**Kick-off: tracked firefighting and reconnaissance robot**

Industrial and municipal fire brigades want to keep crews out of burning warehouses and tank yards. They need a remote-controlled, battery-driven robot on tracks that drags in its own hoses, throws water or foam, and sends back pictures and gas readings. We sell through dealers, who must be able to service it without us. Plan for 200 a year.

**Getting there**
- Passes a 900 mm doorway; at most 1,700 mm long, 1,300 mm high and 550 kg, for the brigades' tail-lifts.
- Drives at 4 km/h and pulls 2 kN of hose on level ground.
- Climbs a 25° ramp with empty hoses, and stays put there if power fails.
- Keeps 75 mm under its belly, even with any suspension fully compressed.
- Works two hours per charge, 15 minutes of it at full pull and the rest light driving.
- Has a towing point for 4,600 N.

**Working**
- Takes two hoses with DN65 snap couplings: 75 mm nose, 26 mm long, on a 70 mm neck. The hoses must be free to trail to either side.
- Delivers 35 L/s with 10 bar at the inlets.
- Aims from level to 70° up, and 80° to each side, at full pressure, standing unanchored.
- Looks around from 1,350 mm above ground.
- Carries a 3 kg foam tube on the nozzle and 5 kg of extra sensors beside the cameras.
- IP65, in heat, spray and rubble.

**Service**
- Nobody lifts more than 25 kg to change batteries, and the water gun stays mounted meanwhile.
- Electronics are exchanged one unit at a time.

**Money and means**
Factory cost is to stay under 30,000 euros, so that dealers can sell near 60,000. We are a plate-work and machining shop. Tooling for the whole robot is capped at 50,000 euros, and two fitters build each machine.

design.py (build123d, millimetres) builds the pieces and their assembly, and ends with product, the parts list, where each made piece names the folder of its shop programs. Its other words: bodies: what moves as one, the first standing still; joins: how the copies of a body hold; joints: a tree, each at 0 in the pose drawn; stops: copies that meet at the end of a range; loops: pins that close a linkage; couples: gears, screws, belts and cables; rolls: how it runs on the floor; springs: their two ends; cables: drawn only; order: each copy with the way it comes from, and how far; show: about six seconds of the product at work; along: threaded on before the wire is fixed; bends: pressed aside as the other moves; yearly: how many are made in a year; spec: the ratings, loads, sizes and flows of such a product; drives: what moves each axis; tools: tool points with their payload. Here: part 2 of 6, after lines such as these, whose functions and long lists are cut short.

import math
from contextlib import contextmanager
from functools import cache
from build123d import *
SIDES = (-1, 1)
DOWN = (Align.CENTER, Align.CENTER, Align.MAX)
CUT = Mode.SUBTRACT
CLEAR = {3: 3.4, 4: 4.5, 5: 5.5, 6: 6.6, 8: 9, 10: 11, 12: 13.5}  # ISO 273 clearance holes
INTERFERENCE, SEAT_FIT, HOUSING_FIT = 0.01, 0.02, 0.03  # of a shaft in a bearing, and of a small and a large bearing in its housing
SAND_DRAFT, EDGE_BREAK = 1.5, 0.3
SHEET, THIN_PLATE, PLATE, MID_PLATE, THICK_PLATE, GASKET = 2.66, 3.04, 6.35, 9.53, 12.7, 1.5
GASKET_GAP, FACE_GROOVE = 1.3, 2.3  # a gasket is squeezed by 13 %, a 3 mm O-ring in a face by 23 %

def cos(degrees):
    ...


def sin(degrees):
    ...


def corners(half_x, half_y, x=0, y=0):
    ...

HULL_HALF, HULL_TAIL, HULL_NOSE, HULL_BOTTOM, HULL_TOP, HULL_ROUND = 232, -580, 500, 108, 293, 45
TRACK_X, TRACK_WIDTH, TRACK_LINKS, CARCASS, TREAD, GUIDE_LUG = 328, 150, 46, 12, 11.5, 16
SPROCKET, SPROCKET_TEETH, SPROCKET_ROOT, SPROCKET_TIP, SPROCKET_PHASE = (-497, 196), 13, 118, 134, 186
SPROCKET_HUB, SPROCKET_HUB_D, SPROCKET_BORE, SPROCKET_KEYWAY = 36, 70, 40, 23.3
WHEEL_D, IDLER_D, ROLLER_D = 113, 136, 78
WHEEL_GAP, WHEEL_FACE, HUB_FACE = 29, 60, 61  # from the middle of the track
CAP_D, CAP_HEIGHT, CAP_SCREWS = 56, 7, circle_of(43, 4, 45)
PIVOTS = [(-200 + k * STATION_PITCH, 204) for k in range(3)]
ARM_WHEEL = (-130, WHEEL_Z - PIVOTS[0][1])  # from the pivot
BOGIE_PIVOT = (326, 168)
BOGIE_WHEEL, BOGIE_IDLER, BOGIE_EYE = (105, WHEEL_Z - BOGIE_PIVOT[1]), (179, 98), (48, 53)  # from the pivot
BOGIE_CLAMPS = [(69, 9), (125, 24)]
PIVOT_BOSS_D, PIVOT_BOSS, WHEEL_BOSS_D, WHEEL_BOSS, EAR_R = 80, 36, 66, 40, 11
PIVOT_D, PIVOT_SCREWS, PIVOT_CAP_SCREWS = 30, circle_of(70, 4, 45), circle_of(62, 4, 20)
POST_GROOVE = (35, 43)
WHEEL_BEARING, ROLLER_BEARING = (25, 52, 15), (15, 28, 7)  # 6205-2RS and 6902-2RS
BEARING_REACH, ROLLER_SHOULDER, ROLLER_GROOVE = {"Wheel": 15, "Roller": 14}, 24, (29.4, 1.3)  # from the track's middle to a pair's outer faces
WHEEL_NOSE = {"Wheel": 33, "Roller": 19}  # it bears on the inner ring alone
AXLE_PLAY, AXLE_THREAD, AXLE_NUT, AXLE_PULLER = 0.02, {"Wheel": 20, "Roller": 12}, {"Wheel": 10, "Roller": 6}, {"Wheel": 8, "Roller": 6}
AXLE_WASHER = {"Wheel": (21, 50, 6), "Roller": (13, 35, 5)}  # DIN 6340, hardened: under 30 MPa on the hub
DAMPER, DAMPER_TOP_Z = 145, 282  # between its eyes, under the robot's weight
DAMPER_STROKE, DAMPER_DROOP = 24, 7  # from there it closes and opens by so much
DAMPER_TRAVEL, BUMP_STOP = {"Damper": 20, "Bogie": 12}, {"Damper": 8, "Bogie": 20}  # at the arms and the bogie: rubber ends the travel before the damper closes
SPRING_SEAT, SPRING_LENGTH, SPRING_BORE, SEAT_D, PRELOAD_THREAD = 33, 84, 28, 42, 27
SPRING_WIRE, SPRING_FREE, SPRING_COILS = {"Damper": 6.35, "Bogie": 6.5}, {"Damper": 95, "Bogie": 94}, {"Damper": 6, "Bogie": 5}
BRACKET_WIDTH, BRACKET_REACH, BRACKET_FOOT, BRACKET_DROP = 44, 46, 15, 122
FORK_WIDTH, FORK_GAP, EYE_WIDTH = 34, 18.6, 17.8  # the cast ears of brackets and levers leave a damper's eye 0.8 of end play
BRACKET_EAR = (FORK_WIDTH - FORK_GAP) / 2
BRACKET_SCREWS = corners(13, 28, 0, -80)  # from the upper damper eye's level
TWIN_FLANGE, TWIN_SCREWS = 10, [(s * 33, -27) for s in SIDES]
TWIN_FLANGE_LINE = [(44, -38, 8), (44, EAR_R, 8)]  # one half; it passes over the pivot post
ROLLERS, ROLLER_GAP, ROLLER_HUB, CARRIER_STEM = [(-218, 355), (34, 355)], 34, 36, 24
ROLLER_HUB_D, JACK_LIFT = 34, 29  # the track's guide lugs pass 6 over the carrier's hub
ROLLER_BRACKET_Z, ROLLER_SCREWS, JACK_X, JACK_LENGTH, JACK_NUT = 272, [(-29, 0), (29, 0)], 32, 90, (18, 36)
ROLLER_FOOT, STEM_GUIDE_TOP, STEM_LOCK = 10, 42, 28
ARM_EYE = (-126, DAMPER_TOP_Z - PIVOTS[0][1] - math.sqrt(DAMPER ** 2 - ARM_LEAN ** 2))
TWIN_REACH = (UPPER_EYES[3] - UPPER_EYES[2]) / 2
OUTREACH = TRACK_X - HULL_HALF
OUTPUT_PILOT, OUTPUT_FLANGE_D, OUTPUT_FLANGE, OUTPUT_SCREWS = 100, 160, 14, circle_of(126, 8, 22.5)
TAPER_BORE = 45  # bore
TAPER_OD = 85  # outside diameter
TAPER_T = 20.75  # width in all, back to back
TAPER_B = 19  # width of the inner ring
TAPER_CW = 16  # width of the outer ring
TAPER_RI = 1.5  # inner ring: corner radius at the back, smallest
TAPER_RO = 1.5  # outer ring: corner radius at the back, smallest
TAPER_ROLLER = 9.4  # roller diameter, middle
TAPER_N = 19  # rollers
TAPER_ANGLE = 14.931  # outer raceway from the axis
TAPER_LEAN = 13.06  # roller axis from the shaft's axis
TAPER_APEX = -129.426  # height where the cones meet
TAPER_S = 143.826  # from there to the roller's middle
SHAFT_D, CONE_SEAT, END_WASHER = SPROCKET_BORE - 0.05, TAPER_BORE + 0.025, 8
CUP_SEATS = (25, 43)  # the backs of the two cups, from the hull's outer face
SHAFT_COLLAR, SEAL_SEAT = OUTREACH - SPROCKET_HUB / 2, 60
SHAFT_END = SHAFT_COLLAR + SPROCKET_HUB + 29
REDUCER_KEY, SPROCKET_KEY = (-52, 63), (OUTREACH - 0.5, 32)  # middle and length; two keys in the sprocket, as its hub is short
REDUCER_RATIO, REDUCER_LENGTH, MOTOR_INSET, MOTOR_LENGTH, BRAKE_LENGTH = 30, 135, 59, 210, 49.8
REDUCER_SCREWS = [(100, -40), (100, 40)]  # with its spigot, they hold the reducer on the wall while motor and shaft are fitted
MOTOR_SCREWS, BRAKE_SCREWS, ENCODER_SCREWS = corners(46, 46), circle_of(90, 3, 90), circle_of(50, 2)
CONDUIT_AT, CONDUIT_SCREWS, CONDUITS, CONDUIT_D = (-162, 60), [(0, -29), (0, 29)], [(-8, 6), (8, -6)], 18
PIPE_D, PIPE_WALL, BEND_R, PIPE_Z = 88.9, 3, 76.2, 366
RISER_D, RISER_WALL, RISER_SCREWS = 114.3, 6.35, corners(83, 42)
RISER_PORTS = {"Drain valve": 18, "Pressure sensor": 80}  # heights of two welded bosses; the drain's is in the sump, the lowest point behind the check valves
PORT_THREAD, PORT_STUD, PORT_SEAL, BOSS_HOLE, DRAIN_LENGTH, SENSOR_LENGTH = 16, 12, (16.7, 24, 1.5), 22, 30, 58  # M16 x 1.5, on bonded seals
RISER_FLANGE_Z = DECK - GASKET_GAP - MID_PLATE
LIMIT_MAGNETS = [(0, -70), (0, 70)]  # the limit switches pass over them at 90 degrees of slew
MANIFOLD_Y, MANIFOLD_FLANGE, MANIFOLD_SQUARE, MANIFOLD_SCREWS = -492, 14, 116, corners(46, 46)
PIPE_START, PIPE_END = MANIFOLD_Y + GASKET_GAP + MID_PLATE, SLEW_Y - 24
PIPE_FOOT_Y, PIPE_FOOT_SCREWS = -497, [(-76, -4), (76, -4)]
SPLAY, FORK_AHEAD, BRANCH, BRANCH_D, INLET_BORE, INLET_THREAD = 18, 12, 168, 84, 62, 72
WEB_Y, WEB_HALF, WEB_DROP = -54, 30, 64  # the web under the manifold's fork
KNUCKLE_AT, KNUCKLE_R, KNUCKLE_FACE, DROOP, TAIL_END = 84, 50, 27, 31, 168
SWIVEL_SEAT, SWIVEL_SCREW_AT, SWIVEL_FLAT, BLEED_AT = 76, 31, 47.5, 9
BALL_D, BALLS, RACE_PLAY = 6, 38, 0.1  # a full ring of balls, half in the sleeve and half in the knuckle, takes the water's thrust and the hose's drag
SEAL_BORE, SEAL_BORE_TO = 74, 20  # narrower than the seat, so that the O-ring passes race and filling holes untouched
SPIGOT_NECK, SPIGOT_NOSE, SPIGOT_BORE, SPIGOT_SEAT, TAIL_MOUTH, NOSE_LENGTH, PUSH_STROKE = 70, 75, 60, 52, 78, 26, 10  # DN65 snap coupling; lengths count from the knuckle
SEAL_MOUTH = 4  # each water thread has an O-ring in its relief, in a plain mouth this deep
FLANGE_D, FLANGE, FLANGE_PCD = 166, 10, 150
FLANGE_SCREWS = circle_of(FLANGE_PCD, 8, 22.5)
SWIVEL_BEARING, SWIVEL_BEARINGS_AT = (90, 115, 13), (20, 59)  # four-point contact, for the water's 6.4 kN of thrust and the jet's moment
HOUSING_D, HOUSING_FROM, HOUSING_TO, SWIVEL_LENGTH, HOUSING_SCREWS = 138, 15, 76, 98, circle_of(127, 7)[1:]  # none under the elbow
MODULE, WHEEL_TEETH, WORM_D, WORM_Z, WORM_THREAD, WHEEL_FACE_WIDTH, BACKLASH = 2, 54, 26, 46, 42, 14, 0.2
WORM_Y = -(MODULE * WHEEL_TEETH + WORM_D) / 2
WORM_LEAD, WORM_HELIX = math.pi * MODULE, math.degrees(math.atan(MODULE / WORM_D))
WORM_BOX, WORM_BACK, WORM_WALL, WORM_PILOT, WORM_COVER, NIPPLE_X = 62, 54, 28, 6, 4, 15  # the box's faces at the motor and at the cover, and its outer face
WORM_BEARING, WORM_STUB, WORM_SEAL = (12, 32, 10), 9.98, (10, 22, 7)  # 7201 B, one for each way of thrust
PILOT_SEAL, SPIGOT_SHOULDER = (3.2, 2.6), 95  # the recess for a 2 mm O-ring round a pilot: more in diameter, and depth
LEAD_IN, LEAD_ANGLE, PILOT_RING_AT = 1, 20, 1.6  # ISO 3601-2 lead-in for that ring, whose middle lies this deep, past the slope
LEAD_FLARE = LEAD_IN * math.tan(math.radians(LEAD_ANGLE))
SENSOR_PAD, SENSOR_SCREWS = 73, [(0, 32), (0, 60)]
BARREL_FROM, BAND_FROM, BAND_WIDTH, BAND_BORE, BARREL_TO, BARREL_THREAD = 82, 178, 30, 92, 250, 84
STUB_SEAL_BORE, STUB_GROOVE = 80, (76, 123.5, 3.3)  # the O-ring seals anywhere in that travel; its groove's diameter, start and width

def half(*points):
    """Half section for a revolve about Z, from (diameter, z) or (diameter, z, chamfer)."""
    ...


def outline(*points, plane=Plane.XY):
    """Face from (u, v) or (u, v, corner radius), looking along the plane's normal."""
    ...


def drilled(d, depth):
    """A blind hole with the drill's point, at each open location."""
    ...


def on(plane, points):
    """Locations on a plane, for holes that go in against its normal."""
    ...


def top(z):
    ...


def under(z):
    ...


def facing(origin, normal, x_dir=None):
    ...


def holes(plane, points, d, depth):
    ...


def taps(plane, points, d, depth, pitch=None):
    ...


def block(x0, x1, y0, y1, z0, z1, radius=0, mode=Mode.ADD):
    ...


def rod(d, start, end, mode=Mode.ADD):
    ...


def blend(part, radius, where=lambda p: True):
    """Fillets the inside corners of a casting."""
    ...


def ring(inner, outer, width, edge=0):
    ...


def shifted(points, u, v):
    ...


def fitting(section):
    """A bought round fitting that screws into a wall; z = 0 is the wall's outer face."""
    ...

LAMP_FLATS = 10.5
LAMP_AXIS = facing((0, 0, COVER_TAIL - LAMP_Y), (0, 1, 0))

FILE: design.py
def make_tail_lamp_body():
    """z = 0 is the cover's outer face; Y is up."""
    with BuildPart() as body:
        with Locations(LAMP_AXIS.location):
            add(fitting([(0, -34), (41, -34, 1), (41, 29), (0, 29)]))
        rod(18, (0, 0, 0), LAMP_AXIS.origin)
        Cylinder(6, 12, align=DOWN)
        for s in SIDES:
            block(s * LAMP_FLATS / 2, s * 7, -6, 6, -12, 0, 0, CUT)
    return body.part


def make_tail_lamp_dome():
    with BuildPart() as dome:
        revolve(outline((0, 29), (20, 29), (20, 60, 16), (0, 60), plane=top(LAMP_AXIS.origin.Z)), Axis(LAMP_AXIS.origin, (0, 1, 0)))
    return dome.part


def make_conduit_outlet():
    """A rubber boot, which the hose clip squeezes onto both conduits."""
    with BuildPart() as outlet:
        revolve(half((0, 0), (72, 0), (71, 3), (48, 3), (46, 4), (45, 28), (0, 28)), Axis.Z)
        holes(top(28), CONDUITS, CONDUIT_D + 0.2, 28)
        holes(top(3), CONDUIT_SCREWS, CLEAR[3], 3)
    return outlet.part


def make_conduit_clip():
    return ring(44.6, 46.6, 8)


def make_stop_button_body():
    with BuildPart() as body:
        revolve(half((0, -47), (20, -47), (20, -13), (22, -13), (22, 0), (29.5, 0), (29.5, 11, 1), (18, 11), (18, 20), (40, 20), (40, 39, 8), (0, 39)), Axis.Z)
    return body.part


# ---------------------------------------------------------------- running gear
def track_line(lift):
    """The track's line at that height over its inner face, clockwise from the sprocket, as arcs and straights."""
    def wheel(pivot, offset, d):
        return pivot[0] + offset[0], pivot[1] + offset[1], d / 2
    bows = [(-372, 254, 100), (270, 272, 100)]  # the stiff rubber arches between its supports
    rounds = [(*SPROCKET, SPROCKET_ROOT), bows[0], *[(*p, ROLLER_D / 2) for p in ROLLERS], bows[1], wheel(BOGIE_PIVOT, BOGIE_IDLER, IDLER_D),
              wheel(BOGIE_PIVOT, BOGIE_WHEEL, WHEEL_D), wheel(PIVOTS[0], ARM_WHEEL, WHEEL_D)]
    pairs = list(zip(rounds, rounds[1:] + rounds[:1]))
    leaves = [math.degrees(math.atan2(b[1] - a[1], b[0] - a[0]) + math.acos((a[2] - b[2]) / math.dist(a[:2], b[:2]))) for a, b in pairs]

    def point(c, angle):
        return c[0] + (c[2] + lift) * cos(angle), c[1] + (c[2] + lift) * sin(angle), 0
    edges = []
    for k, (a, b) in enumerate(pairs):
        wrap = (leaves[k - 1] - leaves[k]) % 360
        edges += [Edge.make_three_point_arc(*[point(a, leaves[k] + wrap * f) for f in (1, 0.5, 0)]), Edge.make_line(point(a, leaves[k]), point(b, leaves[k]))]
    return edges, leaves[-1]


def track_places(shift):
    """A frame on the cord line for each link: X along the track, Y outward. shift 0: at the sprocket's teeth."""
    edges, start = track_line(CARCASS / 2)
    total = sum(e.length for e in edges)
    first = math.radians((start - SPROCKET_PHASE) % 360) * (SPROCKET_ROOT + CARCASS / 2)
    places = []
    for k in range(TRACK_LINKS):
        run = (first + (k + shift) * total / TRACK_LINKS) % total
        for e in edges:
            if run <= e.length:
                places.append(Plane(e @ (run / e.length), e % (run / e.length), (0, 0, 1)).location)
                break
            run -= e.length
    return places


def make_track():
    """Drawn flat: X is y, Y is z. Steel cores lie between the windows that the sprocket's teeth enter."""
    skin, edge = CARCASS / 2, TRACK_WIDTH / 2
    with BuildPart() as link:
        for s in SIDES:
            extrude(outline((-21, 1), (21, 1), (12, skin + TREAD), (-12, skin + TREAD), plane=top(s * 46 - 28)), 56)
            extrude(outline((-14, -1), (14, -1), (5, -skin - GUIDE_LUG), (-5, -skin - GUIDE_LUG), plane=top(s * 18 - 7)), 14)
            extrude(outline((s * edge, skin), (s * edge, skin + TREAD), (s * (edge - 14), skin + TREAD), plane=Plane((0, 0, 0), (0, 0, 1), (-1, 0, 0))), 22, both=True, mode=CUT)
        extrude(outline((-15, 1), (15, 1), (9, skin + TREAD - 4), (-9, skin + TREAD - 4), plane=top(-18)), 36)
    with BuildPart() as track:
        extrude(Face(Wire(track_line(CARCASS)[0])), edge, both=True)
        extrude(Face(Wire(track_line(0)[0])), edge, both=True, mode=CUT)
        with Locations(*track_places(0)):
            Box(27, 30, 20, mode=CUT)
        with Locations(*track_places(0.5)):
            add(link.part)
    return track.part


def sprocket_form(stock=0):
    step = 360 / SPROCKET_TEETH
    with BuildPart() as wheel:
        with BuildSketch() as plan:
            Circle(SPROCKET_ROOT)
            for k in range(SPROCKET_TEETH):
                add(outline((SPROCKET_ROOT - 3, -12.5), (SPROCKET_TIP, -7, 3), (SPROCKET_TIP, 7, 3), (SPROCKET_ROOT - 3, 12.5)), rotation=k * step)
            for k in range(6):
                add(outline((62, -13, 6), (94, -24, 6), (94, 24, 6), (62, 13, 6)), rotation=60 * k + 22, mode=CUT)
        extrude(plan.sketch, 8, taper=SAND_DRAFT)
        revolve(half((0, 0), (SPROCKET_HUB_D + 7, 0), (SPROCKET_HUB_D + 7, 8), (SPROCKET_HUB_D + 0.5, 11), (SPROCKET_HUB_D - stock / 10, SPROCKET_HUB / 2 + stock), (0, SPROCKET_HUB / 2 + stock)), Axis.Z)
        mirror(about=Plane.XY)
    return wheel.part


def make_sprocket():
    with BuildPart() as wheel:
        add(sprocket_form())
        holes(top(SPROCKET_HUB / 2), [(0, 0)], SPROCKET_BORE, SPROCKET_HUB)
        block(-SPROCKET_KEYWAY, SPROCKET_KEYWAY, -6, 6, -SPROCKET_HUB / 2, SPROCKET_HUB / 2, 0, CUT)  # two DIN 6885 keyways
    return wheel.part


WHEEL_RECESS, ROLLER_RECESS, RIM = 8, 3, 13
AXLE_BEARING = {"Wheel": WHEEL_BEARING, "Roller": ROLLER_BEARING}


def disc_blank(d, kind, gap):
    """One wheel of a pair; z = 0 is the middle of the track. Its nose bears on the bearing's inner ring."""
    seat, nose, reach = AXLE_BEARING[kind][0] + 0.06, WHEEL_NOSE[kind], BEARING_REACH[kind]
    return fitting([(seat, reach, 0.3), (nose, reach, 0.3), (nose, gap), (d, gap, 2), (d, WHEEL_FACE, 2), (CAP_D, WHEEL_FACE), (CAP_D, HUB_FACE), (seat, HUB_FACE, 0.5)])


def twin_wheel(d, kind, gap, recess):
    with BuildPart() as wheel:
        add(disc_blank(d, kind, gap))
        revolve(half((CAP_D, WHEEL_FACE - recess), (d - RIM, WHEEL_FACE - recess), (d - RIM, WHEEL_FACE), (CAP_D, WHEEL_FACE)), Axis.Z, mode=CUT)
        taps(top(HUB_FACE), CAP_SCREWS, 4, 7)
    return wheel.part


def make_road_wheel():
    return twin_wheel(WHEEL_D, "Wheel", WHEEL_GAP, WHEEL_RECESS)


def make_idler():
    return twin_wheel(IDLER_D, "Wheel", WHEEL_GAP, WHEEL_RECESS)


def make_upper_roller():
    return twin_wheel(ROLLER_D, "Roller", ROLLER_GAP, ROLLER_RECESS)


AXLE_FLATS = {"Wheel": 27, "Roller": 18}
AXLE_END = {kind: -HUB_FACE - AXLE_WASHER[kind][2] - AXLE_NUT[kind] - 3 for kind in AXLE_FLATS}


def axle_blank(kind):
    d, thread, end = AXLE_BEARING[kind][0] - AXLE_PLAY, AXLE_THREAD[kind], AXLE_END[kind]
    return fitting([(0, end), (thread, end, 1.2), (thread, -HUB_FACE + 1), (thread - 2.5, -HUB_FACE + 1), (thread - 2.5, -HUB_FACE + 5), (d, -HUB_FACE + 5, 0.6),
                    (d, HUB_FACE), (round(d) + 6, HUB_FACE), (round(d) + 6, HUB_FACE + 4, 0.6), (0, HUB_FACE + 4)])


def axle(kind):
    """Its head lies under the wheel cap."""
    with BuildPart() as part:
        add(axle_blank(kind))
        for s in SIDES:  # a spanner holds it here
            block(s * AXLE_FLATS[kind] / 2, s * CAP_D, -CAP_D, CAP_D, HUB_FACE, HUB_FACE + 4, 0, CUT)
        taps(top(HUB_FACE + 4), [(0, 0)], AXLE_PULLER[kind], 10)  # a screw draws it out
    return part.part


def make_wheel_axle():
    return axle("Wheel")


def make_roller_axle():
    return axle("Roller")


def make_roller_spacer():
    """Between the inner rings; its collar keeps it in line while the axle is out."""
    (d, seat, width), nose = ROLLER_BEARING, WHEEL_NOSE["Roller"]
    end = BEARING_REACH["Roller"] - width
    return fitting([(d + 0.3, -end, 0.3), (nose, -end), (nose, 2 - end), (seat - 0.6, 2 - end, 0.5), (seat - 0.6, end - 2, 0.5), (nose, end - 2), (nose, end), (d + 0.3, end, 0.3)])


def make_wheel_cap():
    with BuildPart() as cap:
        revolve(half((0, 4.5), (32, 4.5), (32, 0), (CAP_D, 0), (CAP_D, CAP_HEIGHT, 1), (0, CAP_HEIGHT)), Axis.Z)
        with on(top(CAP_HEIGHT), CAP_SCREWS):
            CounterSinkHole(CLEAR[4] / 2, 4.5, counter_sink_angle=90)
    return cap.part


PIVOT_CAP_HEIGHT = 13


def make_pivot_cap():
    with BuildPart() as cap:
        revolve(half((0, 10), (49, 10), (49, 0), (PIVOT_BOSS_D, 0, 0.8), (PIVOT_BOSS_D, PIVOT_CAP_HEIGHT, 1.5), (0, PIVOT_CAP_HEIGHT)), Axis.Z)
        with on(top(PIVOT_CAP_HEIGHT), PIVOT_CAP_SCREWS):
            CounterBoreHole(CLEAR[5] / 2, 4.75, 5.5)
    return cap.part


def pivot_post_blank():
    """z = 0 is the hull's side."""
    shoulder, clip, journal = OUTREACH - PIVOT_BOSS / 2 - 4.1, OUTREACH + PIVOT_BOSS / 2 + 4.1, PIVOT_D - 0.04
    return fitting([(0, -8), (PIVOT_D, -8, 1), (PIVOT_D, 0), (85, 0), (85, 10, 1), (52, 10), (52, shoulder, 2), (journal, shoulder), (journal, clip),
                    (28.6, clip), (28.6, clip + 1.6), (journal, clip + 1.6), (journal, clip + 5, 1), (0, clip + 5)])


def make_pivot_post():
    with BuildPart() as post:
        add(pivot_post_blank())
        add(ring(*POST_GROOVE, FACE_GROOVE), mode=CUT)
        holes(top(10), PIVOT_SCREWS, CLEAR[8], 10)
    return post.part


def bar_between(a, b, width):
    with Locations(Location(((a[0] + b[0]) / 2, (a[1] + b[1]) / 2, 0), math.degrees(math.atan2(b[1] - a[1], b[0] - a[0])))):
        Rectangle(math.dist(a, b), width)


def fork_gap(eye):
    """Box between the ears of a lower damper eye: x0, x1, y0."""
    return eye[0] - 17, eye[0] + 17, eye[1] - 13


def lever_ears(eye, root, radius=EAR_R):
    with BuildSketch() as ears:
        with Locations(eye):
            Circle(radius)
        bar_between(root, eye, 2 * radius)
    return ears.sketch


def lever_bosses(wheels, eye, root, stock):
    """Pivot boss, bearing bosses and the damper's fork, which stands on root."""
    extrude(lever_ears(eye, root), FORK_WIDTH / 2, both=True)
    block(*fork_gap(eye), eye[1] + 20, -FORK_GAP / 2, FORK_GAP / 2, 0, CUT)
    Cylinder(PIVOT_BOSS_D / 2, PIVOT_BOSS + 2 * stock)
    with Locations(*wheels):
        Cylinder(WHEEL_BOSS_D / 2, WHEEL_BOSS + 2 * stock)
    holes(top(30), [(0, 0)], 38 - 4 * stock, 60)
    holes(top(30), wheels, 45 - 4 * stock, 60)


def arm_form(stock=0):
    with BuildPart() as arm:
        with BuildSketch():
            bar_between((0, 0), ARM_WHEEL, 34)
        extrude(amount=13, both=True)
        for s in SIDES:
            with BuildSketch(top(s * 13)):
                with Locations((ARM_WHEEL[0] * 0.52, ARM_WHEEL[1] * 0.52)):
                    SlotOverall(92, 14, rotation=math.degrees(math.atan2(ARM_WHEEL[1], ARM_WHEEL[0])))
            extrude(amount=-s * 4, mode=CUT)
        lever_bosses([ARM_WHEEL], ARM_EYE, ARM_WHEEL, stock)
        blend(arm.part, 2)
    return arm.part


def bogie_form(stock=0):
    with BuildPart() as bogie:
        extrude(outline((0, -26), (62, -14, 22), (80, -80), (128, -92), (166, 10, 60), (200, 84), (160, 112), (100, 42, 50), (0, 24)), 10, both=True)
        for s in SIDES:
            with BuildSketch(top(s * 10)):
                with Locations((95, 16)):
                    SlotOverall(84, 14, rotation=15)
            extrude(amount=-s * 3, mode=CUT)
        holes(top(10), BOGIE_CLAMPS, CLEAR[6], 20)  # for the mill's fixture
        lever_bosses([BOGIE_WHEEL, BOGIE_IDLER], BOGIE_EYE, (BOGIE_EYE[0] - 8, 4), stock)
        blend(bogie.part, 1.5, lambda p: p.X > 66 or p.Y < -10)
    return bogie.part


def machined_lever(form, wheels, eye):
    _, seat, width = WHEEL_BEARING
    with BuildPart() as lever:
        add(form)
        holes(top(WHEEL_BOSS / 2), wheels, seat - SEAT_FIT, WHEEL_BOSS / 2 + width)
        holes(top(width + 2.15), wheels, 55, 2.15)  # DIN 472 groove
        holes(top(30), [eye], 8.2, 60)
        taps(top(PIVOT_BOSS / 2), PIVOT_CAP_SCREWS, 5, 11)  # on both faces: one lever serves left and right
        taps(under(-PIVOT_BOSS / 2), PIVOT_CAP_SCREWS, 5, 11)
    return lever.part


def make_swing_arm():
    return machined_lever(arm_form(), [ARM_WHEEL], ARM_EYE)


def make_front_bogie():
    return machined_lever(bogie_form(), [BOGIE_WHEEL, BOGIE_IDLER], BOGIE_EYE)


def bracket_form(eyes, width):
    """Damper bracket: Z out of the hull's side, Y up from the level of the eyes, which lie at these X."""
    end = OUTREACH + FORK_WIDTH / 2
    with BuildPart() as bracket:
        extrude(outline((-BRACKET_DROP, 0), (EAR_R, 0), (EAR_R, end), (-18, end), (-18, BRACKET_FOOT, 10), (-BRACKET_DROP, BRACKET_FOOT), plane=Plane.YZ), BRACKET_WIDTH / 2, both=True)
        if width > BRACKET_WIDTH:
            block(-width / 2, width / 2, -18, EAR_R, end - FORK_WIDTH, end)
            extrude(outline(*TWIN_FLANGE_LINE, *[(-x, *rest) for x, *rest in TWIN_FLANGE_LINE[::-1]]), TWIN_FLANGE)
        for x in eyes:
            for z in (end - BRACKET_EAR, end - FORK_WIDTH):
                extrude(lever_ears((x, 0), (0, 0)).moved(Pos(0, 0, z)), BRACKET_EAR)
        blend(bracket.part, 2)
    return bracket.part


def drilled_bracket(eyes, width=BRACKET_WIDTH):
    with BuildPart() as bracket:
        add(bracket_form(eyes, width))
        holes(top(BRACKET_FOOT), BRACKET_SCREWS, CLEAR[8], BRACKET_FOOT)
        if width > BRACKET_WIDTH:
            holes(top(TWIN_FLANGE), TWIN_SCREWS, CLEAR[10], TWIN_FLANGE)
        holes(top(OUTREACH + 20), [(x, 0) for x in eyes], 8.2, 40)
    return bracket.part


TWIN_WIDTH = 76


def make_left_damper_bracket():
    return drilled_bracket([BRACKET_REACH])


def make_right_damper_bracket():
    return drilled_bracket([-BRACKET_REACH])


def make_twin_damper_bracket():
    return drilled_bracket([-TWIN_REACH, TWIN_REACH], TWIN_WIDTH)


def damper_eye(z):
    rod(18, (0, -EYE_WIDTH / 2, z), (0, EYE_WIDTH / 2, z))


def make_damper_rod():
    """Z runs from the lower eye to the upper one."""
    with BuildPart() as part:
        damper_eye(0)
        revolve(half((0, 6), (15, 6), (15, 20), (22, SPRING_SEAT - 4), (SEAT_D, SPRING_SEAT - 4, 1), (SEAT_D, SPRING_SEAT), (26, SPRING_SEAT), (26, SPRING_SEAT + 4),
                     (10, SPRING_SEAT + 4), (10, 95), (0, 95)), Axis.Z)
        rod(8.1, (0, -10, 0), (0, 10, 0), CUT)
    return part.part


def make_damper_body():
    seat, mouth = SPRING_SEAT + SPRING_LENGTH, SPRING_SEAT + 4 + DAMPER_STROKE
    with BuildPart() as part:
        damper_eye(DAMPER)
        revolve(half((0, 120), (10.1, 120), (10.1, mouth), (24, mouth, 1), (24, seat - 8), (PRELOAD_THREAD, seat - 8), (PRELOAD_THREAD, seat + 12, 1), (22, seat + 12),
                     (15, seat + 15), (15, DAMPER - 6), (0, DAMPER - 6)), Axis.Z)
        rod(8.1, (0, -10, DAMPER), (0, 10, DAMPER), CUT)
    return part.part


def preload_blank():
    return fitting([(PRELOAD_THREAD, 0), (SEAT_D, 0, 0.5), (SEAT_D, 7, 1), (PRELOAD_THREAD, 7)])


def make_preload_ring():
    with BuildPart() as part:
        add(preload_blank())
        for s in SIDES:  # for a pin spanner
            with on(facing((0, s * SEAT_D / 2, 3.3), (0, s, 0)), [(0, 0)]):
                drilled(3, 4)
    return part.part


def make_damper_spring():
    return ring(SPRING_BORE, SPRING_BORE + 2 * SPRING_WIRE["Damper"], SPRING_LENGTH)


def make_bogie_spring():
    return ring(SPRING_BORE, SPRING_BORE + 2 * SPRING_WIRE["Bogie"], SPRING_LENGTH)


def bump_stop(length):
    """It is slit, and is pushed onto the damper's rod from the side."""
    with BuildPart() as stop:
        add(ring(10, 22, length, 1.5))
        block(0, 11, -3, 3, 0, length, 0, CUT)
    return stop.part


def make_damper_bump_stop():
    return bump_stop(BUMP_STOP["Damper"])


def make_bogie_bump_stop():
    return bump_stop(BUMP_STOP["Bogie"])


def roller_bracket_form():
    """Z out of the hull's side, Y up. The carrier's stem slides in the square hole."""
    with BuildPart() as bracket:
        block(-40, 40, -20, 20, 0, ROLLER_FOOT)
        block(-17, 17, -14, 20, ROLLER_FOOT, OUTREACH - 20)
        block(-22, 22, -14, STEM_GUIDE_TOP, OUTREACH - 22, OUTREACH + 28)
        block(22, JACK_X + 10, *JACK_NUT, OUTREACH - 10, OUTREACH + 10)
        blend(bracket.part, 2)
        extrude(outline(*[(*p, 1) for p in corners(CARRIER_STEM / 2 + 0.3, CARRIER_STEM / 2 + 0.3, 0, OUTREACH)], plane=Plane.XZ), STEM_GUIDE_TOP, both=True, mode=CUT)
    return bracket.part


def make_roller_bracket():
    with BuildPart() as bracket:
        add(roller_bracket_form())
        holes(top(ROLLER_FOOT), shifted(ROLLER_SCREWS, 0, -4), CLEAR[10], ROLLER_FOOT)
        rod(8, *[(JACK_X, y, OUTREACH) for y in JACK_NUT], CUT)
        rod(8, (-22, STEM_LOCK, OUTREACH), (0, STEM_LOCK, OUTREACH), CUT)
    return bracket.part


JACK_LUG = 4  # the jack screw bears this far below the roller's axle


def carrier_form(stock=0):
    """Z along the roller's axle, Y up."""
    with BuildPart() as carrier:
        extrude(outline(*[(*p, 1.5) for p in corners(CARRIER_STEM / 2, CARRIER_STEM / 2)], plane=Plane.XZ), 95)
        extrude(outline((0, -JACK_LUG), (JACK_X + 10, -JACK_LUG), (JACK_X + 10, 2), (0, 12)), 10, both=True)  # it falls away under the track's lugs
        Cylinder(ROLLER_HUB_D / 2, ROLLER_HUB + 2 * stock)
        blend(carrier.part, 2)
        Cylinder(ROLLER_SHOULDER / 2 - 2 * stock, 60, mode=CUT)
    return carrier.part


def make_roller_carrier():
    seat, reach = ROLLER_BEARING[1], BEARING_REACH["Roller"]
    with BuildPart() as carrier:
        add(carrier_form())
        holes(top(ROLLER_HUB / 2), [(0, 0)], seat - SEAT_FIT, ROLLER_HUB / 2 + reach)
        holes(top(reach + ROLLER_GROOVE[1]), [(0, 0)], *ROLLER_GROOVE)  # DIN 472 groove
    return carrier.part


# ---------------------------------------------------------------- track drive
OUTPUT_END, OUTPUT_GROOVE = 76, (141, 149)  # the O-ring lies outside the screws


def output_housing_blank():
    """z = 0 is the hull's side."""
    seat = TAPER_OD - HOUSING_FIT
    return fitting([(seat, -9, 1), (OUTPUT_PILOT, -9, 1), (OUTPUT_PILOT, 0), (OUTPUT_FLANGE_D, 0), (OUTPUT_FLANGE_D, OUTPUT_FLANGE, 1), (104, OUTPUT_FLANGE), (104, OUTPUT_END, 2), (seat, OUTPUT_END, 1),
                    (seat, CUP_SEATS[1]), (76, CUP_SEATS[1]), (76, CUP_SEATS[0]), (seat, CUP_SEATS[0])])

def make_output_housing():
    with BuildPart() as housing:
        add(output_housing_blank())
        add(ring(*OUTPUT_GROOVE, FACE_GROOVE), mode=CUT)
        holes(top(OUTPUT_FLANGE), OUTPUT_SCREWS, CLEAR[8], OUTPUT_FLANGE)
    return housing.part


def key_seat(d, z, width, length, depth, s=1):
    """DIN 6885 keyway on the X side s of a shaft along Z."""
    with BuildSketch(facing((s * d / 2, 0, z), (s, 0, 0), (0, 0, 1)), mode=Mode.PRIVATE) as slot:
        SlotOverall(length, width)
    return slot.sketch, -depth


def make_drive_shaft():
    nut, collar, end = CUP_SEATS[0] - TAPER_T, CUP_SEATS[1] + TAPER_T, SHAFT_COLLAR + SPROCKET_HUB - 1
    with BuildPart() as shaft:
        revolve(half((0, -90), (SHAFT_D, -90, 1), (SHAFT_D, -10), (TAPER_BORE, -10, 1.2), (TAPER_BORE, nut - 1), (42.5, nut - 1), (42.5, nut + 3), (CONE_SEAT, nut + 3, 0.5), (CONE_SEAT, collar), (SEAL_SEAT, collar),
                     (SEAL_SEAT, SHAFT_COLLAR, 1.5), (SHAFT_D, SHAFT_COLLAR), (SHAFT_D, end, 1), (16.8, end), (16.8, end + 3), (13, end + 3), (13, end + 7), (16, end + 7, 1.2), (16, SHAFT_END, 1.5), (0, SHAFT_END)), Axis.Z)
        for (z, length), s in ((REDUCER_KEY, 1), (SPROCKET_KEY, 1), (SPROCKET_KEY, -1)):
            extrude(*key_seat(SPROCKET_BORE, z, 12, length, 5, s), mode=CUT)
    return shaft.part


def make_sprocket_washer():
    return ring(17, 50, END_WASHER, 1)


def parallel_key(width, height, length):
    with BuildPart() as key:
        with BuildSketch():
            SlotOverall(length, width)
        extrude(amount=height)
    return key.part


def make_reducer_key():
    return parallel_key(12, 8, REDUCER_KEY[1])


def make_sprocket_key():
    return parallel_key(12, 8, SPROCKET_KEY[1])


def make_taper_outer_ring():
    slope = math.tan(math.radians(TAPER_ANGLE))
    with BuildPart() as ring:
        Cylinder(TAPER_OD / 2, TAPER_CW, align=(Align.CENTER, Align.CENTER, Align.MIN))
        fillet(ring.edges().filter_by(GeomType.CIRCLE).sort_by(Axis.Z)[0], TAPER_RO)
        Cone(0.04 - TAPER_APEX * slope, 0.04 + (TAPER_CW - TAPER_APEX) * slope, TAPER_CW, align=(Align.CENTER, Align.CENTER, Align.MIN), mode=Mode.SUBTRACT)
    return ring.part


def make_taper_inner_ring():
    half = math.radians(TAPER_ANGLE - TAPER_LEAN)  # the roller's own taper
    slope = math.tan(math.radians(TAPER_LEAN) - half)
    long = 0.68 * TAPER_B
    low, high = TAPER_T - 0.87 * TAPER_B, TAPER_T - 0.19 * TAPER_B  # the raceway lies between two ribs
    r_low, r_high = (low - TAPER_APEX) * slope + 0.05, (high - TAPER_APEX) * slope + 0.05
    cage = (TAPER_BORE + TAPER_OD) / 4 + 0.2 * TAPER_ROLLER
    flare = 0.41 * TAPER_B * math.tan(math.radians(TAPER_LEAN))
    with BuildPart() as ring:
        with Locations((0, 0, (low + high) / 2)):
            Cone(cage - flare, cage + flare, 0.82 * TAPER_B)
            Cone(cage - flare - 0.12 * TAPER_ROLLER, cage + flare - 0.12 * TAPER_ROLLER, 0.82 * TAPER_B, mode=Mode.SUBTRACT)
        with Locations(*[Rot(0, 0, 360 * k / TAPER_N) * Pos(0, 0, TAPER_APEX) * Rot(0, TAPER_LEAN, 0) * Pos(0, 0, TAPER_S) for k in range(TAPER_N)]):
            Cone((TAPER_S - long / 2) * math.tan(half), (TAPER_S + long / 2) * math.tan(half), long)
        with BuildSketch(Plane.XZ):
            Polygon((TAPER_BORE / 2, TAPER_T - TAPER_B), (r_low + 0.12 * TAPER_ROLLER, TAPER_T - TAPER_B), (r_low + 0.12 * TAPER_ROLLER, low), (r_low, low), (r_high, high),
                    (r_high + 0.35 * TAPER_ROLLER, high), (r_high + 0.35 * TAPER_ROLLER, TAPER_T), (TAPER_BORE / 2, TAPER_T), align=None)
        revolve(axis=Axis.Z)
        fillet(ring.edges().filter_by(GeomType.CIRCLE).group_by(Axis.Z)[-1].sort_by(SortBy.RADIUS)[0], TAPER_RI)
    return ring.part


def make_shaft_nut():
    with BuildPart() as nut:
        revolve(half((45, 0), (56, 0), (65, 2.5), (65, 10), (45, 10)), Axis.Z)
        with PolarLocations(32.5, 4):
            Box(5, 6, 20, mode=CUT)
    return nut.part


def make_shaft_seal():
    return fitting([(85, 0, 0.5), (85, 8), (81, 8), (81, 2.5), (65, 2.5), (65, 7), (60, 6), (63, 2.5), (60, 0.5), (63, 0)])


def make_reducer_case():
    """Z is the output's axis, pointing out; z = 0 bolts to the hull; X runs to the motor."""
    with BuildPart() as case:
        block(-65, REDUCER_LENGTH - 10, -65, 65, -92, 0, 22)
        block(REDUCER_LENGTH - 70, REDUCER_LENGTH, -56, 56, -MOTOR_INSET - 56, -MOTOR_INSET + 56)
        revolve(half((70, 0), (OUTPUT_PILOT, 0), (OUTPUT_PILOT, 3, 0.5), (TAPER_OD - 0.1, 3), (TAPER_OD - 0.1, 9, 1), (70, 9)), Axis.Z)  # into the wall, and into the output housing
        rod(56.2, (0, 0, -86), (0, 0, 0), CUT)
        rod(66, (0, 0, -80), (0, 0, -30), CUT)
        rod(32.2, (0, 0, -MOTOR_INSET), (REDUCER_LENGTH, 0, -MOTOR_INSET), CUT)
        rod(42.2, (45, 0, -MOTOR_INSET), (60, 0, -MOTOR_INSET), CUT)
        rod(95.1, (REDUCER_LENGTH - 4, 0, -MOTOR_INSET), (REDUCER_LENGTH, 0, -MOTOR_INSET), CUT)
        taps(top(0), OUTPUT_SCREWS + REDUCER_SCREWS, 8, 16)
        taps(facing((REDUCER_LENGTH, 0, -MOTOR_INSET), (1, 0, 0)), MOTOR_SCREWS, 8, 16)
    return case.part


def make_reducer_output():
    with BuildPart() as sleeve:
        revolve(half((40, -85), (56, -85), (56, -79.9), (65.8, -79.9), (65.8, -30.1), (56, -30.1), (56, -1), (40, -1, 1)), Axis.Z)
        block(0, SPROCKET_KEYWAY, -6, 6, -85, 0, 0, CUT)
    return sleeve.part


def make_reducer_input():
    """z = 0 is the motor's flange."""
    at = REDUCER_LENGTH
    with BuildPart() as pinion:
        revolve(half((0, 34 - at), (32, 34 - at), (32, 45.1 - at), (42, 45.1 - at), (42, 59.9 - at), (32, 59.9 - at), (32, -6), (19, -6), (19, -42), (0, -42)), Axis.Z)
        block(0, 12.3, -3, 3, -42, 0, 0, CUT)
    return pinion.part


def make_drive_motor_stator():
    with BuildPart() as case:
        block(-55, 55, -55, 55, 0, 12, 6)
        revolve(half((0, -3), (95, -3), (95, 12), (104, 12), (104, MOTOR_LENGTH, 3), (0, MOTOR_LENGTH)), Axis.Z)
        with Locations(*[(0, 0, z) for z in range(40, 150, 16)]):  # cooling ribs
            add(ring(96, 106, 6), mode=CUT)
        revolve(half((0, -3), (20.2, -3), (20.2, 20), (61, 20), (61, MOTOR_LENGTH - 25), (19.2, MOTOR_LENGTH - 25), (19.2, MOTOR_LENGTH), (0, MOTOR_LENGTH)), Axis.Z, mode=CUT)
        holes(top(12), MOTOR_SCREWS, CLEAR[8], 12)
        taps(top(MOTOR_LENGTH), BRAKE_SCREWS, 5, 12)
        block(-14, 14, 48, 62, 152, 180, 0)  # power socket
    return case.part


def make_drive_motor_rotor():
    with BuildPart() as rotor:
        revolve(half((0, -40), (19, -40, 1), (19, -4), (20, -4), (20, 20.1), (60, 20.1), (60, MOTOR_LENGTH - 25.1), (19, MOTOR_LENGTH - 25.1),
                     (19, MOTOR_LENGTH + 40, 0.5), (14, MOTOR_LENGTH + 40), (14, MOTOR_LENGTH + 67, 0.5), (0, MOTOR_LENGTH + 67)), Axis.Z)
        block(0, 12, -3, 3, -36, -10)  # keys, as supplied
        block(0, 12, -3, 3, MOTOR_LENGTH + 8, MOTOR_LENGTH + 26)
    return rotor.part


def make_brake_body():
    with BuildPart() as body:
        revolve(half((31, 0), (103, 0), (103, BRAKE_LENGTH, 1), (31, BRAKE_LENGTH), (31, 14.1), (78, 14.1), (78, 6.9), (31, 6.9)), Axis.Z)
        holes(top(BRAKE_LENGTH), BRAKE_SCREWS, 5.3, BRAKE_LENGTH)
        taps(top(BRAKE_LENGTH), ENCODER_SCREWS, 3, 8)
    return body.part


def make_brake_disc():
    with BuildPart() as rotor:
        revolve(half((19, 7), (77, 7), (77, 14), (30, 14), (30, 27), (19, 27)), Axis.Z)
        block(0, 12.3, -3, 3, 7, 27, 0, CUT)
    return rotor.part


def make_encoder_case():
    with BuildPart() as case:
        revolve(half((15, 0), (58, 0), (58, 3), (42, 3), (42, 22, 1), (0, 22), (0, 19), (15, 19), (15, 15.1), (30.2, 15.1), (30.2, 4.9), (15, 4.9)), Axis.Z)
        holes(top(3), ENCODER_SCREWS, CLEAR[3], 3)
    return case.part


def make_encoder_ring():
    return fitting([(14.05, 5), (30, 5), (30, 15), (14.05, 15)])


# ---------------------------------------------------------------- waterway
PIPE_BORE = PIPE_D - 2 * PIPE_WALL
RISER_FOOT = HULL_TOP + MID_PLATE
RISER_LENGTH = RISER_FLANGE_Z - RISER_FOOT


def make_riser_foot():
    with BuildPart() as foot:
        block(-100, 100, -65, 65, 0, MID_PLATE, 10)
        holes(top(MID_PLATE), RISER_SCREWS, CLEAR[10], MID_PLATE)
    return foot.part


def make_riser():
    with BuildPart() as tube:
        add(ring(RISER_D - 2 * RISER_WALL, RISER_D, RISER_LENGTH))
        rod(PIPE_D + 0.3, (0, 0, PIPE_Z - RISER_FOOT), (0, -RISER_D, PIPE_Z - RISER_FOOT), CUT)
        for z in RISER_PORTS.values():
            rod(BOSS_HOLE, (0, 0, z), (RISER_D, 0, z), CUT)
    return tube.part


def make_drain_valve():
    """Its spring holds it open, as drawn; 0.3 bar shuts it. z = 0 bears on its seal."""
    with BuildPart() as valve:
        revolve(half((6, -PORT_STUD), (PORT_THREAD, -PORT_STUD), (PORT_THREAD, 16, 1), (9, 16), (9, DRAIN_LENGTH, 0.5), (6, DRAIN_LENGTH)), Axis.Z)
        hexagon(PORT_SEAL[1], 0, 8)
        holes(top(8), [(0, 0)], 6, 8)
    return valve.part


def make_pressure_sensor():
    with BuildPart() as sensor:
        revolve(half((0, -PORT_STUD), (PORT_THREAD, -PORT_STUD, 1), (PORT_THREAD, 0), (22, 0), (22, SENSOR_LENGTH - 12, 1), (12, SENSOR_LENGTH - 12), (12, SENSOR_LENGTH), (0, SENSOR_LENGTH)), Axis.Z)
        hexagon(PORT_SEAL[1], 0, 8)
    return sensor.part


def flange_plate(thickness, hole):
    with BuildPart() as plate:
        add(ring(80, FLANGE_D, thickness))
        holes(top(thickness), FLANGE_SCREWS, hole, thickness)
    return plate.part


def make_riser_flange():
    with BuildPart() as flange:
        add(flange_plate(MID_PLATE, 6))
        holes(top(MID_PLATE), LIMIT_MAGNETS, 12.3, MID_PLATE)
    return flange.part


def make_limit_magnet():
    return fitting([(0, 0), (12, 0, 0.2), (12, 8, 0.2), (0, 8)])


def make_swivel_gasket():
    return flange_plate(GASKET, CLEAR[6])


def make_main_pipe():
    return ring(PIPE_BORE, PIPE_D, PIPE_END - PIPE_START)


def square_flange(thickness, leg=0):
    h = MANIFOLD_SQUARE / 2
    with BuildPart() as plate:
        extrude(outline((-h, -h - leg, 8 * (not leg)), (h, -h - leg, 8 * (not leg)), (h, h, 8), (-h, h, 8)), thickness)
        holes(top(thickness), [(0, 0)], 80, thickness)
        holes(top(thickness), MANIFOLD_SCREWS, 8 if leg else CLEAR[8], thickness)
    return plate.part


def make_pipe_flange():
    return square_flange(MID_PLATE, PIPE_Z - MANIFOLD_SQUARE / 2 - HULL_TOP - PLATE)


def make_manifold_gasket():
    return square_flange(GASKET)


def make_pipe_foot():
    with BuildPart() as foot:
        block(-90, 90, -19, 22, 0, PLATE, 5)
        holes(top(PLATE), PIPE_FOOT_SCREWS, CLEAR[6], PLATE)
    return foot.part


def branch(s):
    """The face of one inlet branch, in the manifold's coordinates."""
    way = Vector(s * sin(SPLAY), -cos(SPLAY), 0)
    return Plane(Vector(0, FORK_AHEAD, 0) + way * BRANCH, (0, 0, 1), way)


def manifold_room(prints=0):
    """The waterway inside the manifold; prints run it on past the faces. Its chamber follows the dome, so that the fork has an even wall."""
    with BuildPart() as room:
        revolve(half((0, -prints), (76, -prints), (76, 66), (62, 81), (0, 90)).rotate(Axis.X, 90), Axis.Y)
        for s in SIDES:
            with Locations(branch(s).location):
                add(fitting([(0, -124), (40, -120), (56, -104), (INLET_BORE, -80), (INLET_BORE, prints), (0, prints)]))
    return room.part


def manifold_form(stock=0):
    h, lean = MANIFOLD_SQUARE / 2, 1.5
    with BuildPart() as body:
        extrude(outline((-h, 0), (lean - h, -h, 8), (h - lean, -h, 8), (h, 0), (h - lean, h, 8), (lean - h, h, 8), plane=Plane.XZ.offset(-stock - 1)), MANIFOLD_FLANGE + stock + 4)
        front, back = (1.3 * stock, 0.7 * stock), (-MANIFOLD_FLANGE - 2.8, -MANIFOLD_FLANGE - 1.6)  # at the parting and at the edge
        extrude(outline((front[0], 0), (front[1], h), (back[1], h), (back[0], 0), (back[1], -h), (front[1], -h), plane=Plane.YZ), h + 1, both=True, mode=Mode.INTERSECT)
        revolve(outline((0, -1), (54, -1), (54, -15.4), (49, -15.4, 4), (49, -32.5, 3), (57.5, -33.5, 2), (57.5, -44, 4), (53, -62), (40, -92), (0, -96)), Axis.Y)
        extrude(outline(*[(*p, 4) for p in corners(WEB_HALF, 7, 0, WEB_Y)]), -WEB_DROP, taper=SAND_DRAFT)
        blend(body.part, 2, lambda p: p.Z < -20 and abs(p.Y - WEB_Y) < 8)
        for s in SIDES:
            with Locations(branch(s).location):
                add(fitting([(0, -106), (70, -106), (BRANCH_D, -92), (BRANCH_D, stock), (0, 1.7 * stock)]))
    return body.part


CHECK_VALVE_SEAT = 34  # deep in each branch
SPOT_FACES, SPOT_FACE_D = corners(62, 62), 63  # under the heads of the flange screws


def make_manifold():
    with BuildPart() as body:
        add(manifold_form())
        add(manifold_room(2), mode=CUT)
        for s in SIDES:
            holes(branch(s), [(0, 0)], INLET_THREAD - 2, CHECK_VALVE_SEAT)
            holes(branch(s), [(0, 0)], INLET_THREAD, 22)
            holes(branch(s), [(0, 0)], INLET_THREAD + 1, SEAL_MOUTH)
        holes(facing((0, 0, 0), (0, 1, 0)), MANIFOLD_SCREWS, CLEAR[8], MANIFOLD_FLANGE)
        holes(facing((0, -MANIFOLD_FLANGE, 0), (0, 1, 0)), SPOT_FACES, SPOT_FACE_D, 4)
    return body.part


def make_check_valve():
    """Double-door insert, drawn open.."""
    with BuildPart() as valve:
        add(ring(58, INLET_THREAD - 2.4, CHECK_VALVE_SEAT - 18))
        block(-4, 4, -30, 30, 6, 14)
        for s in SIDES:
            block(s * 3 - 1, s * 3 + 1, -24, 24, -16, 7)
    return valve.part


def inlet_thread(bore_d):
    """M72 x 2 spigot below z = 0, with its relief."""
    return (bore_d, -18, 0.5), (INLET_THREAD, -18, 1.5), (INLET_THREAD, -SEAL_MOUTH), (INLET_THREAD - 3, -SEAL_MOUTH), (INLET_THREAD - 3, 0)


def ball_race():
    """Cuts the race; a relief at each crown holds grease."""
    with BuildSketch(Plane.XZ, mode=Mode.PRIVATE) as section:
        with Locations((SWIVEL_SEAT / 2, SWIVEL_SCREW_AT)):
            Circle((BALL_D + RACE_PLAY) / 2)
            Rectangle(BALL_D + 0.4, 1.6)
    revolve(section.sketch, Axis.Z, mode=CUT)


def make_inlet_sleeve():
    with BuildPart() as sleeve:
        revolve(half(*inlet_thread(INLET_BORE), (90, 0, 1), (90, 22), (97, 22, 1.5), (97, 40, 1.5), (SWIVEL_SEAT, 40, 1), (SWIVEL_SEAT, SEAL_BORE_TO + 3), (SEAL_BORE, SEAL_BORE_TO),
                     (SEAL_BORE, 8), (INLET_BORE, 8)), Axis.Z)
        ball_race()
        rod(8, (0, -50, SWIVEL_SCREW_AT), (0, 50, SWIVEL_SCREW_AT), CUT)  # balls and grease go in here
        for s in SIDES:  # for the screws' heads and a spanner
            block(-20, 20, s * SWIVEL_FLAT, s * 50, 22, 40, 0, CUT)
    return sleeve.part


def make_swivel_ball():
    with BuildPart() as ball:
        Sphere(BALL_D / 2)
    return ball.part


def tail_face():
    """Where the tail screws into the knuckle; +X is up."""
    way = Vector(-sin(DROOP), 0, cos(DROOP))
    return Plane(Vector(0, 0, KNUCKLE_AT) + way * KNUCKLE_FACE, (cos(DROOP), 0, sin(DROOP)), way)


def knuckle_form():
    d, nose, groove, neck = SWIVEL_SEAT - 0.25, SEAL_BORE - 0.25, SEAL_BORE - 5, 44
    with BuildPart() as knuckle:
        revolve(half((INLET_BORE, 8.6), (nose, 8.6, 1), (nose, 13), (groove, 13), (groove, 17.15), (nose, 17.15), (nose, SEAL_BORE_TO + 1), (d, SEAL_BORE_TO + 4), (d, 40.6),
                     (2 * neck, 40.6, 1), (2 * neck, KNUCKLE_AT), (0, KNUCKLE_AT), (0, 60), (INLET_BORE, 60)), Axis.Z)
        ball_race()
        with Locations((0, 0, KNUCKLE_AT)):
            Sphere(KNUCKLE_R)
        holes(top(KNUCKLE_AT + 6), [(0, 0)], INLET_BORE, KNUCKLE_AT)
        block(-60, 60, -60, 60, KNUCKLE_AT + 47, KNUCKLE_AT + 60, 0, CUT)
    return knuckle.part


def make_inlet_knuckle():
    with BuildPart() as knuckle:
        add(knuckle_form())
        split(bisect_by=tail_face(), keep=Keep.BOTTOM)
        holes(tail_face(), [(0, 0)], INLET_BORE, KNUCKLE_FACE + 4)
        holes(tail_face(), [(0, 0)], INLET_THREAD - 2, 24)
        holes(tail_face(), [(0, 0)], INLET_THREAD, 20)
        holes(tail_face(), [(0, 0)], INLET_THREAD + 1, SEAL_MOUTH)
    return knuckle.part


SPIGOT_END = TAIL_END - KNUCKLE_FACE
SPIGOT_THREAD = (SPIGOT_SEAT + 6, TAIL_MOUTH - 2 - SEAL_MOUTH)  # M70 x 2, from and to


def make_inlet_tail():
    d, (start, end) = SPIGOT_NECK, SPIGOT_THREAD
    with BuildPart() as tail:
        revolve(half(*inlet_thread(INLET_BORE), (92, 0, 1.5), (92, 18, 1.5), (82, 18), (82, 56), (88, 56, 1), (88, 68, 1), (82, 68), (82, TAIL_MOUTH, 1), (d + 1, TAIL_MOUTH, 1), (d + 1, end), (d, end),
                     (d, start - 2), (d - 2, start - 2), (d - 2, SPIGOT_SEAT), (INLET_BORE, SPIGOT_SEAT)), Axis.Z)
        block(44, 50, -20, 20, 0, 18, 0, CUT)
        rod(8, (25, 0, BLEED_AT), (44, 0, BLEED_AT), CUT)
    return tail.part


def make_inlet_spigot():
    """The male half of a DN65 snap coupling: the hose's claws drop behind its nose. It screws home on its end face."""
    d, (start, end), nose = SPIGOT_NECK, SPIGOT_THREAD, SPIGOT_END - NOSE_LENGTH
    return fitting([(SPIGOT_BORE, SPIGOT_SEAT), (d - 3, SPIGOT_SEAT, 0.5), (d - 3, start - 1.5), (d, start), (d, end), (d - 3, end), (d - 3, end + SEAL_MOUTH), (d, end + SEAL_MOUTH),
                    (d, nose), (SPIGOT_NOSE, nose), (SPIGOT_NOSE, SPIGOT_END, 2.5), (SPIGOT_BORE, SPIGOT_END, 2)])


def make_push_ring():
    """Pushed up to the spigot's nose, as it lies, its sleeve lifts the hose's claws; it is drawn back to couple."""
    d, flange, end = SPIGOT_NECK + 0.3, TAIL_MOUTH + PUSH_STROKE, SPIGOT_END - NOSE_LENGTH
    return fitting([(d, flange, 0.5), (90, flange, 1), (90, flange + 8, 1.5), (SPIGOT_NOSE, flange + 8), (SPIGOT_NOSE, end, 0.3), (d, end, 0.5)])


def make_bleed_valve():
    return fitting([(0, -10), (8, -10), (8, 0), (14, 0), (14, 5), (20, 5), (20, 11, 2), (0, 12)])


def o_ring(bore_d, cord):
    with BuildPart() as seal:
        Torus((bore_d + cord) / 2, cord / 2)
    return seal.part


def make_housing_o_ring():
    return o_ring(142, 3)


def make_post_o_ring():
    return o_ring(36, 3)


def make_coupling_o_ring():
    return o_ring(INLET_THREAD - 3, 2.5)


def make_barrel_o_ring():
    return o_ring(BARREL_THREAD - 3, 2.5)


def make_stub_o_ring():
    return o_ring(STUB_GROOVE[0], 2.5)


def make_inlet_o_ring():
    return o_ring(SEAL_BORE - 5, 3)


def make_spigot_o_ring():
    return o_ring(SPIGOT_NECK - 3, 2.5)


def make_worm_o_ring():
    return o_ring(WORM_BEARING[1] - 0.5, 2)


def make_cap_o_ring():
    return o_ring(SWIVEL_BEARING[1] - 0.5, 2)


def make_sleeve_o_ring():
    return o_ring(85, 3)


# ---------------------------------------------------------------- monitor
WHEEL_FROM, WHEEL_TO = SWIVEL_BEARINGS_AT[0] + SWIVEL_BEARING[2], SWIVEL_BEARINGS_AT[1]
CLIP_AT = SWIVEL_BEARINGS_AT[1] + SWIVEL_BEARING[2]
SEAL_AT, WHEEL_BORE, WHEEL_KEYWAY = 79, 90.1, 47.8
SPIGOT_TOP, CAP_BORE, CAP_WEB = 88.5, 90.4, 6  # the web over the cap's bore carries the weld neck, with the water's thrust and the jet's moment
HOUSING_BORES = [(97, HOUSING_FROM), (107, SWIVEL_BEARINGS_AT[0] - 1), (SWIVEL_BEARING[1] - HOUSING_FIT, SWIVEL_BEARINGS_AT[0]),
                 (SWIVEL_BEARING[1] + PILOT_SEAL[0], HOUSING_TO - PILOT_SEAL[1])]


def make_swivel_spigot():
    d, seat = SWIVEL_BEARING[0], SWIVEL_BEARINGS_AT[0]
    with BuildPart() as spigot:
        revolve(half((78, 0, 0.5), (FLANGE_D, 0, 0.5), (FLANGE_D, FLANGE, 1), (SPIGOT_SHOULDER, FLANGE), (SPIGOT_SHOULDER, seat), (d, seat), (d, CLIP_AT), (86.5, CLIP_AT), (86.5, CLIP_AT + 3.15),
                     (d, CLIP_AT + 3.15), (d, SPIGOT_TOP, 1.5), (78, SPIGOT_TOP, 1)), Axis.Z)
        holes(top(FLANGE), FLANGE_SCREWS, CLEAR[6], FLANGE)
        extrude(*key_seat(d, WORM_Z, 6, 20, 3.5), mode=CUT)
    return spigot.part


def make_wheel_key():
    return parallel_key(6, 6, 20)


WHEEL_RIM, HOB_R = 114, 16  # the rim passes the housing's bore; the hob is a little larger than the worm, which crowns the flanks


def throat_rise(z):
    """The teeth wrap round the worm: so much further out they stand at z from its axis."""
    return HOB_R - math.sqrt(HOB_R ** 2 - z ** 2)


def tooth_gap(z):
    """Section of the involute gap on +X, at z from the worm's axis."""
    r, rise, pressure = MODULE * WHEEL_TEETH / 2, throat_rise(z), math.radians(20)
    radii = [r + rise + k * MODULE for k in (-1.2, -0.2, 1.6)]
    middle = math.degrees(z * math.tan(math.radians(WORM_HELIX)) / r)

    def flank(radius):
        involute = lambda a: math.tan(a) - a
        tooth = (WORM_LEAD / 2 - BACKLASH + 2 * rise * math.tan(pressure)) / (2 * r) + involute(pressure) - involute(math.acos(r * math.cos(pressure) / radius))
        return 180 / WHEEL_TEETH - math.degrees(tooth)
    near, far = ([(q * cos(middle + s * flank(q)), q * sin(middle + s * flank(q)), WORM_Z + z) for q in radii] for s in SIDES)
    root = r + rise - 1.25 * MODULE
    floor = Edge.make_three_point_arc(far[0], (root * cos(middle), root * sin(middle), WORM_Z + z), near[0])
    return Wire([Edge.make_three_point_arc(*near), Edge.make_line(near[2], far[2]), Edge.make_three_point_arc(*far[::-1]), floor])


def wheel_blank():
    low, high = WORM_Z - WHEEL_FACE_WIDTH / 2, WORM_Z + WHEEL_FACE_WIDTH / 2
    with BuildPart() as blank:
        revolve(half((WHEEL_BORE, WHEEL_FROM, 0.5), (100, WHEEL_FROM), (100, low), (WHEEL_RIM, low), (WHEEL_RIM, high), (100, high), (100, WHEEL_TO), (WHEEL_BORE, WHEEL_TO, 0.5)), Axis.Z)
        with Locations((0, 0, WORM_Z)):  # throat
            Torus(MODULE * (WHEEL_TEETH + 2) / 2 + HOB_R, HOB_R, mode=CUT)
    return blank.part


def make_worm_wheel():
    """Throated, so that it bears on the worm along lines: 320 MPa at 100 N m, once run in."""
    gap = Solid.make_loft([tooth_gap(k * (WHEEL_FACE_WIDTH + 1) / 4) for k in range(-2, 3)])
    with BuildPart() as wheel:
        add(wheel_blank())
        with PolarLocations(0, WHEEL_TEETH):
            add(gap, mode=CUT)
        block(0, WHEEL_KEYWAY, -3, 3, WHEEL_FROM, WHEEL_TO, 0, CUT)
    return wheel.part


WORM_SHOULDERS = {s: face - WORM_PILOT - WORM_BEARING[2] for s, face in zip(SIDES, (WORM_BACK, WORM_BOX))}  # -1 at the knob, 1 at the motor
WORM_ENDS, WORM_FLATS = {-1: WORM_BACK + 22, 1: WORM_BOX + 17}, {-1: 17, 1: 14}
WORM_TIP, WORM_ROOT = WORM_D + 2 * MODULE, WORM_D - 2.5 * MODULE
WORM_GROOVE = WORM_LEAD / 2 - 2.5 * MODULE * math.tan(math.radians(20))  # width at the root


def worm_blank():
    def end(s):
        d, seat, stub = WORM_BEARING[0] + INTERFERENCE, WORM_SHOULDERS[s], WORM_SHOULDERS[s] + WORM_BEARING[2]
        line = [(WORM_TIP, WORM_THREAD / 2), (19, WORM_THREAD / 2), (17, WORM_THREAD / 2 + 1), (17, seat), (d, seat), (d, stub, 0.3), (WORM_STUB, stub), (WORM_STUB, WORM_ENDS[s], 0.5), (0, WORM_ENDS[s])]
        return [(p[0], s * p[1], *p[2:]) for p in line[::s]]
    return fitting(end(1) + end(-1))


def make_worm():
    turns, out = math.ceil(WORM_THREAD / 2 / WORM_LEAD) + 1, WORM_TIP / 2 + 0.4
    flare = WORM_GROOVE / 2 + (out - WORM_ROOT / 2) * math.tan(math.radians(20))
    section = half((WORM_ROOT, -WORM_GROOVE / 2), (2 * out, -flare), (2 * out, flare), (WORM_ROOT, WORM_GROOVE / 2))
    groove = Solid.sweep(section, Edge.make_helix(WORM_LEAD, WORM_LEAD, WORM_D / 2), is_frenet=True)
    with BuildPart() as worm:
        add(worm_blank())
        for k in range(-turns, turns):
            add(groove.moved(Pos(0, 0, k * WORM_LEAD)), mode=CUT)
        block(4, 6, -6, 6, WORM_ENDS[1] - WORM_FLATS[1], WORM_ENDS[1], 0, CUT)  # for the motor
        for s in SIDES:  # for the knob, or an 8 mm spanner
            block(s * 4, s * 6, -6, 6, -WORM_ENDS[-1], WORM_FLATS[-1] - WORM_ENDS[-1], 0, CUT)
    return worm.part


def worm_face(s):
    return Plane((WORM_BOX if s > 0 else -WORM_BACK, WORM_Y, WORM_Z), (0, 1, 0), (s, 0, 0))


NIPPLE_FACE = facing((NIPPLE_X, WORM_Y - WORM_WALL, WORM_Z), (0, -1, 0))


def housing_outline():
    r, edge = HOUSING_D / 2, WORM_Y - WORM_WALL
    with BuildSketch() as plan:
        Circle(r)
        add(outline((-SENSOR_PAD, 22, 3), (-SENSOR_PAD, -22, 10), (-WORM_BACK, -43.2, 10), (-WORM_BACK, edge + 7), (-20, edge), (WORM_BOX, edge), (WORM_BOX, -10), (-50, 47.55)))
        fillet([v for v in plan.vertices() if abs(v.X - WORM_BOX) < 0.01 and -40 < v.Y < -20], 10.5)
    return plan.sketch


def ring_lead_in(face, pilot_d):
    """Flares the mouth of the O-ring's recess round a pilot."""
    r = (pilot_d + PILOT_SEAL[0]) / 2
    with Locations(face.location):
        Cone(r, r + LEAD_FLARE, LEAD_IN, align=DOWN, mode=CUT)
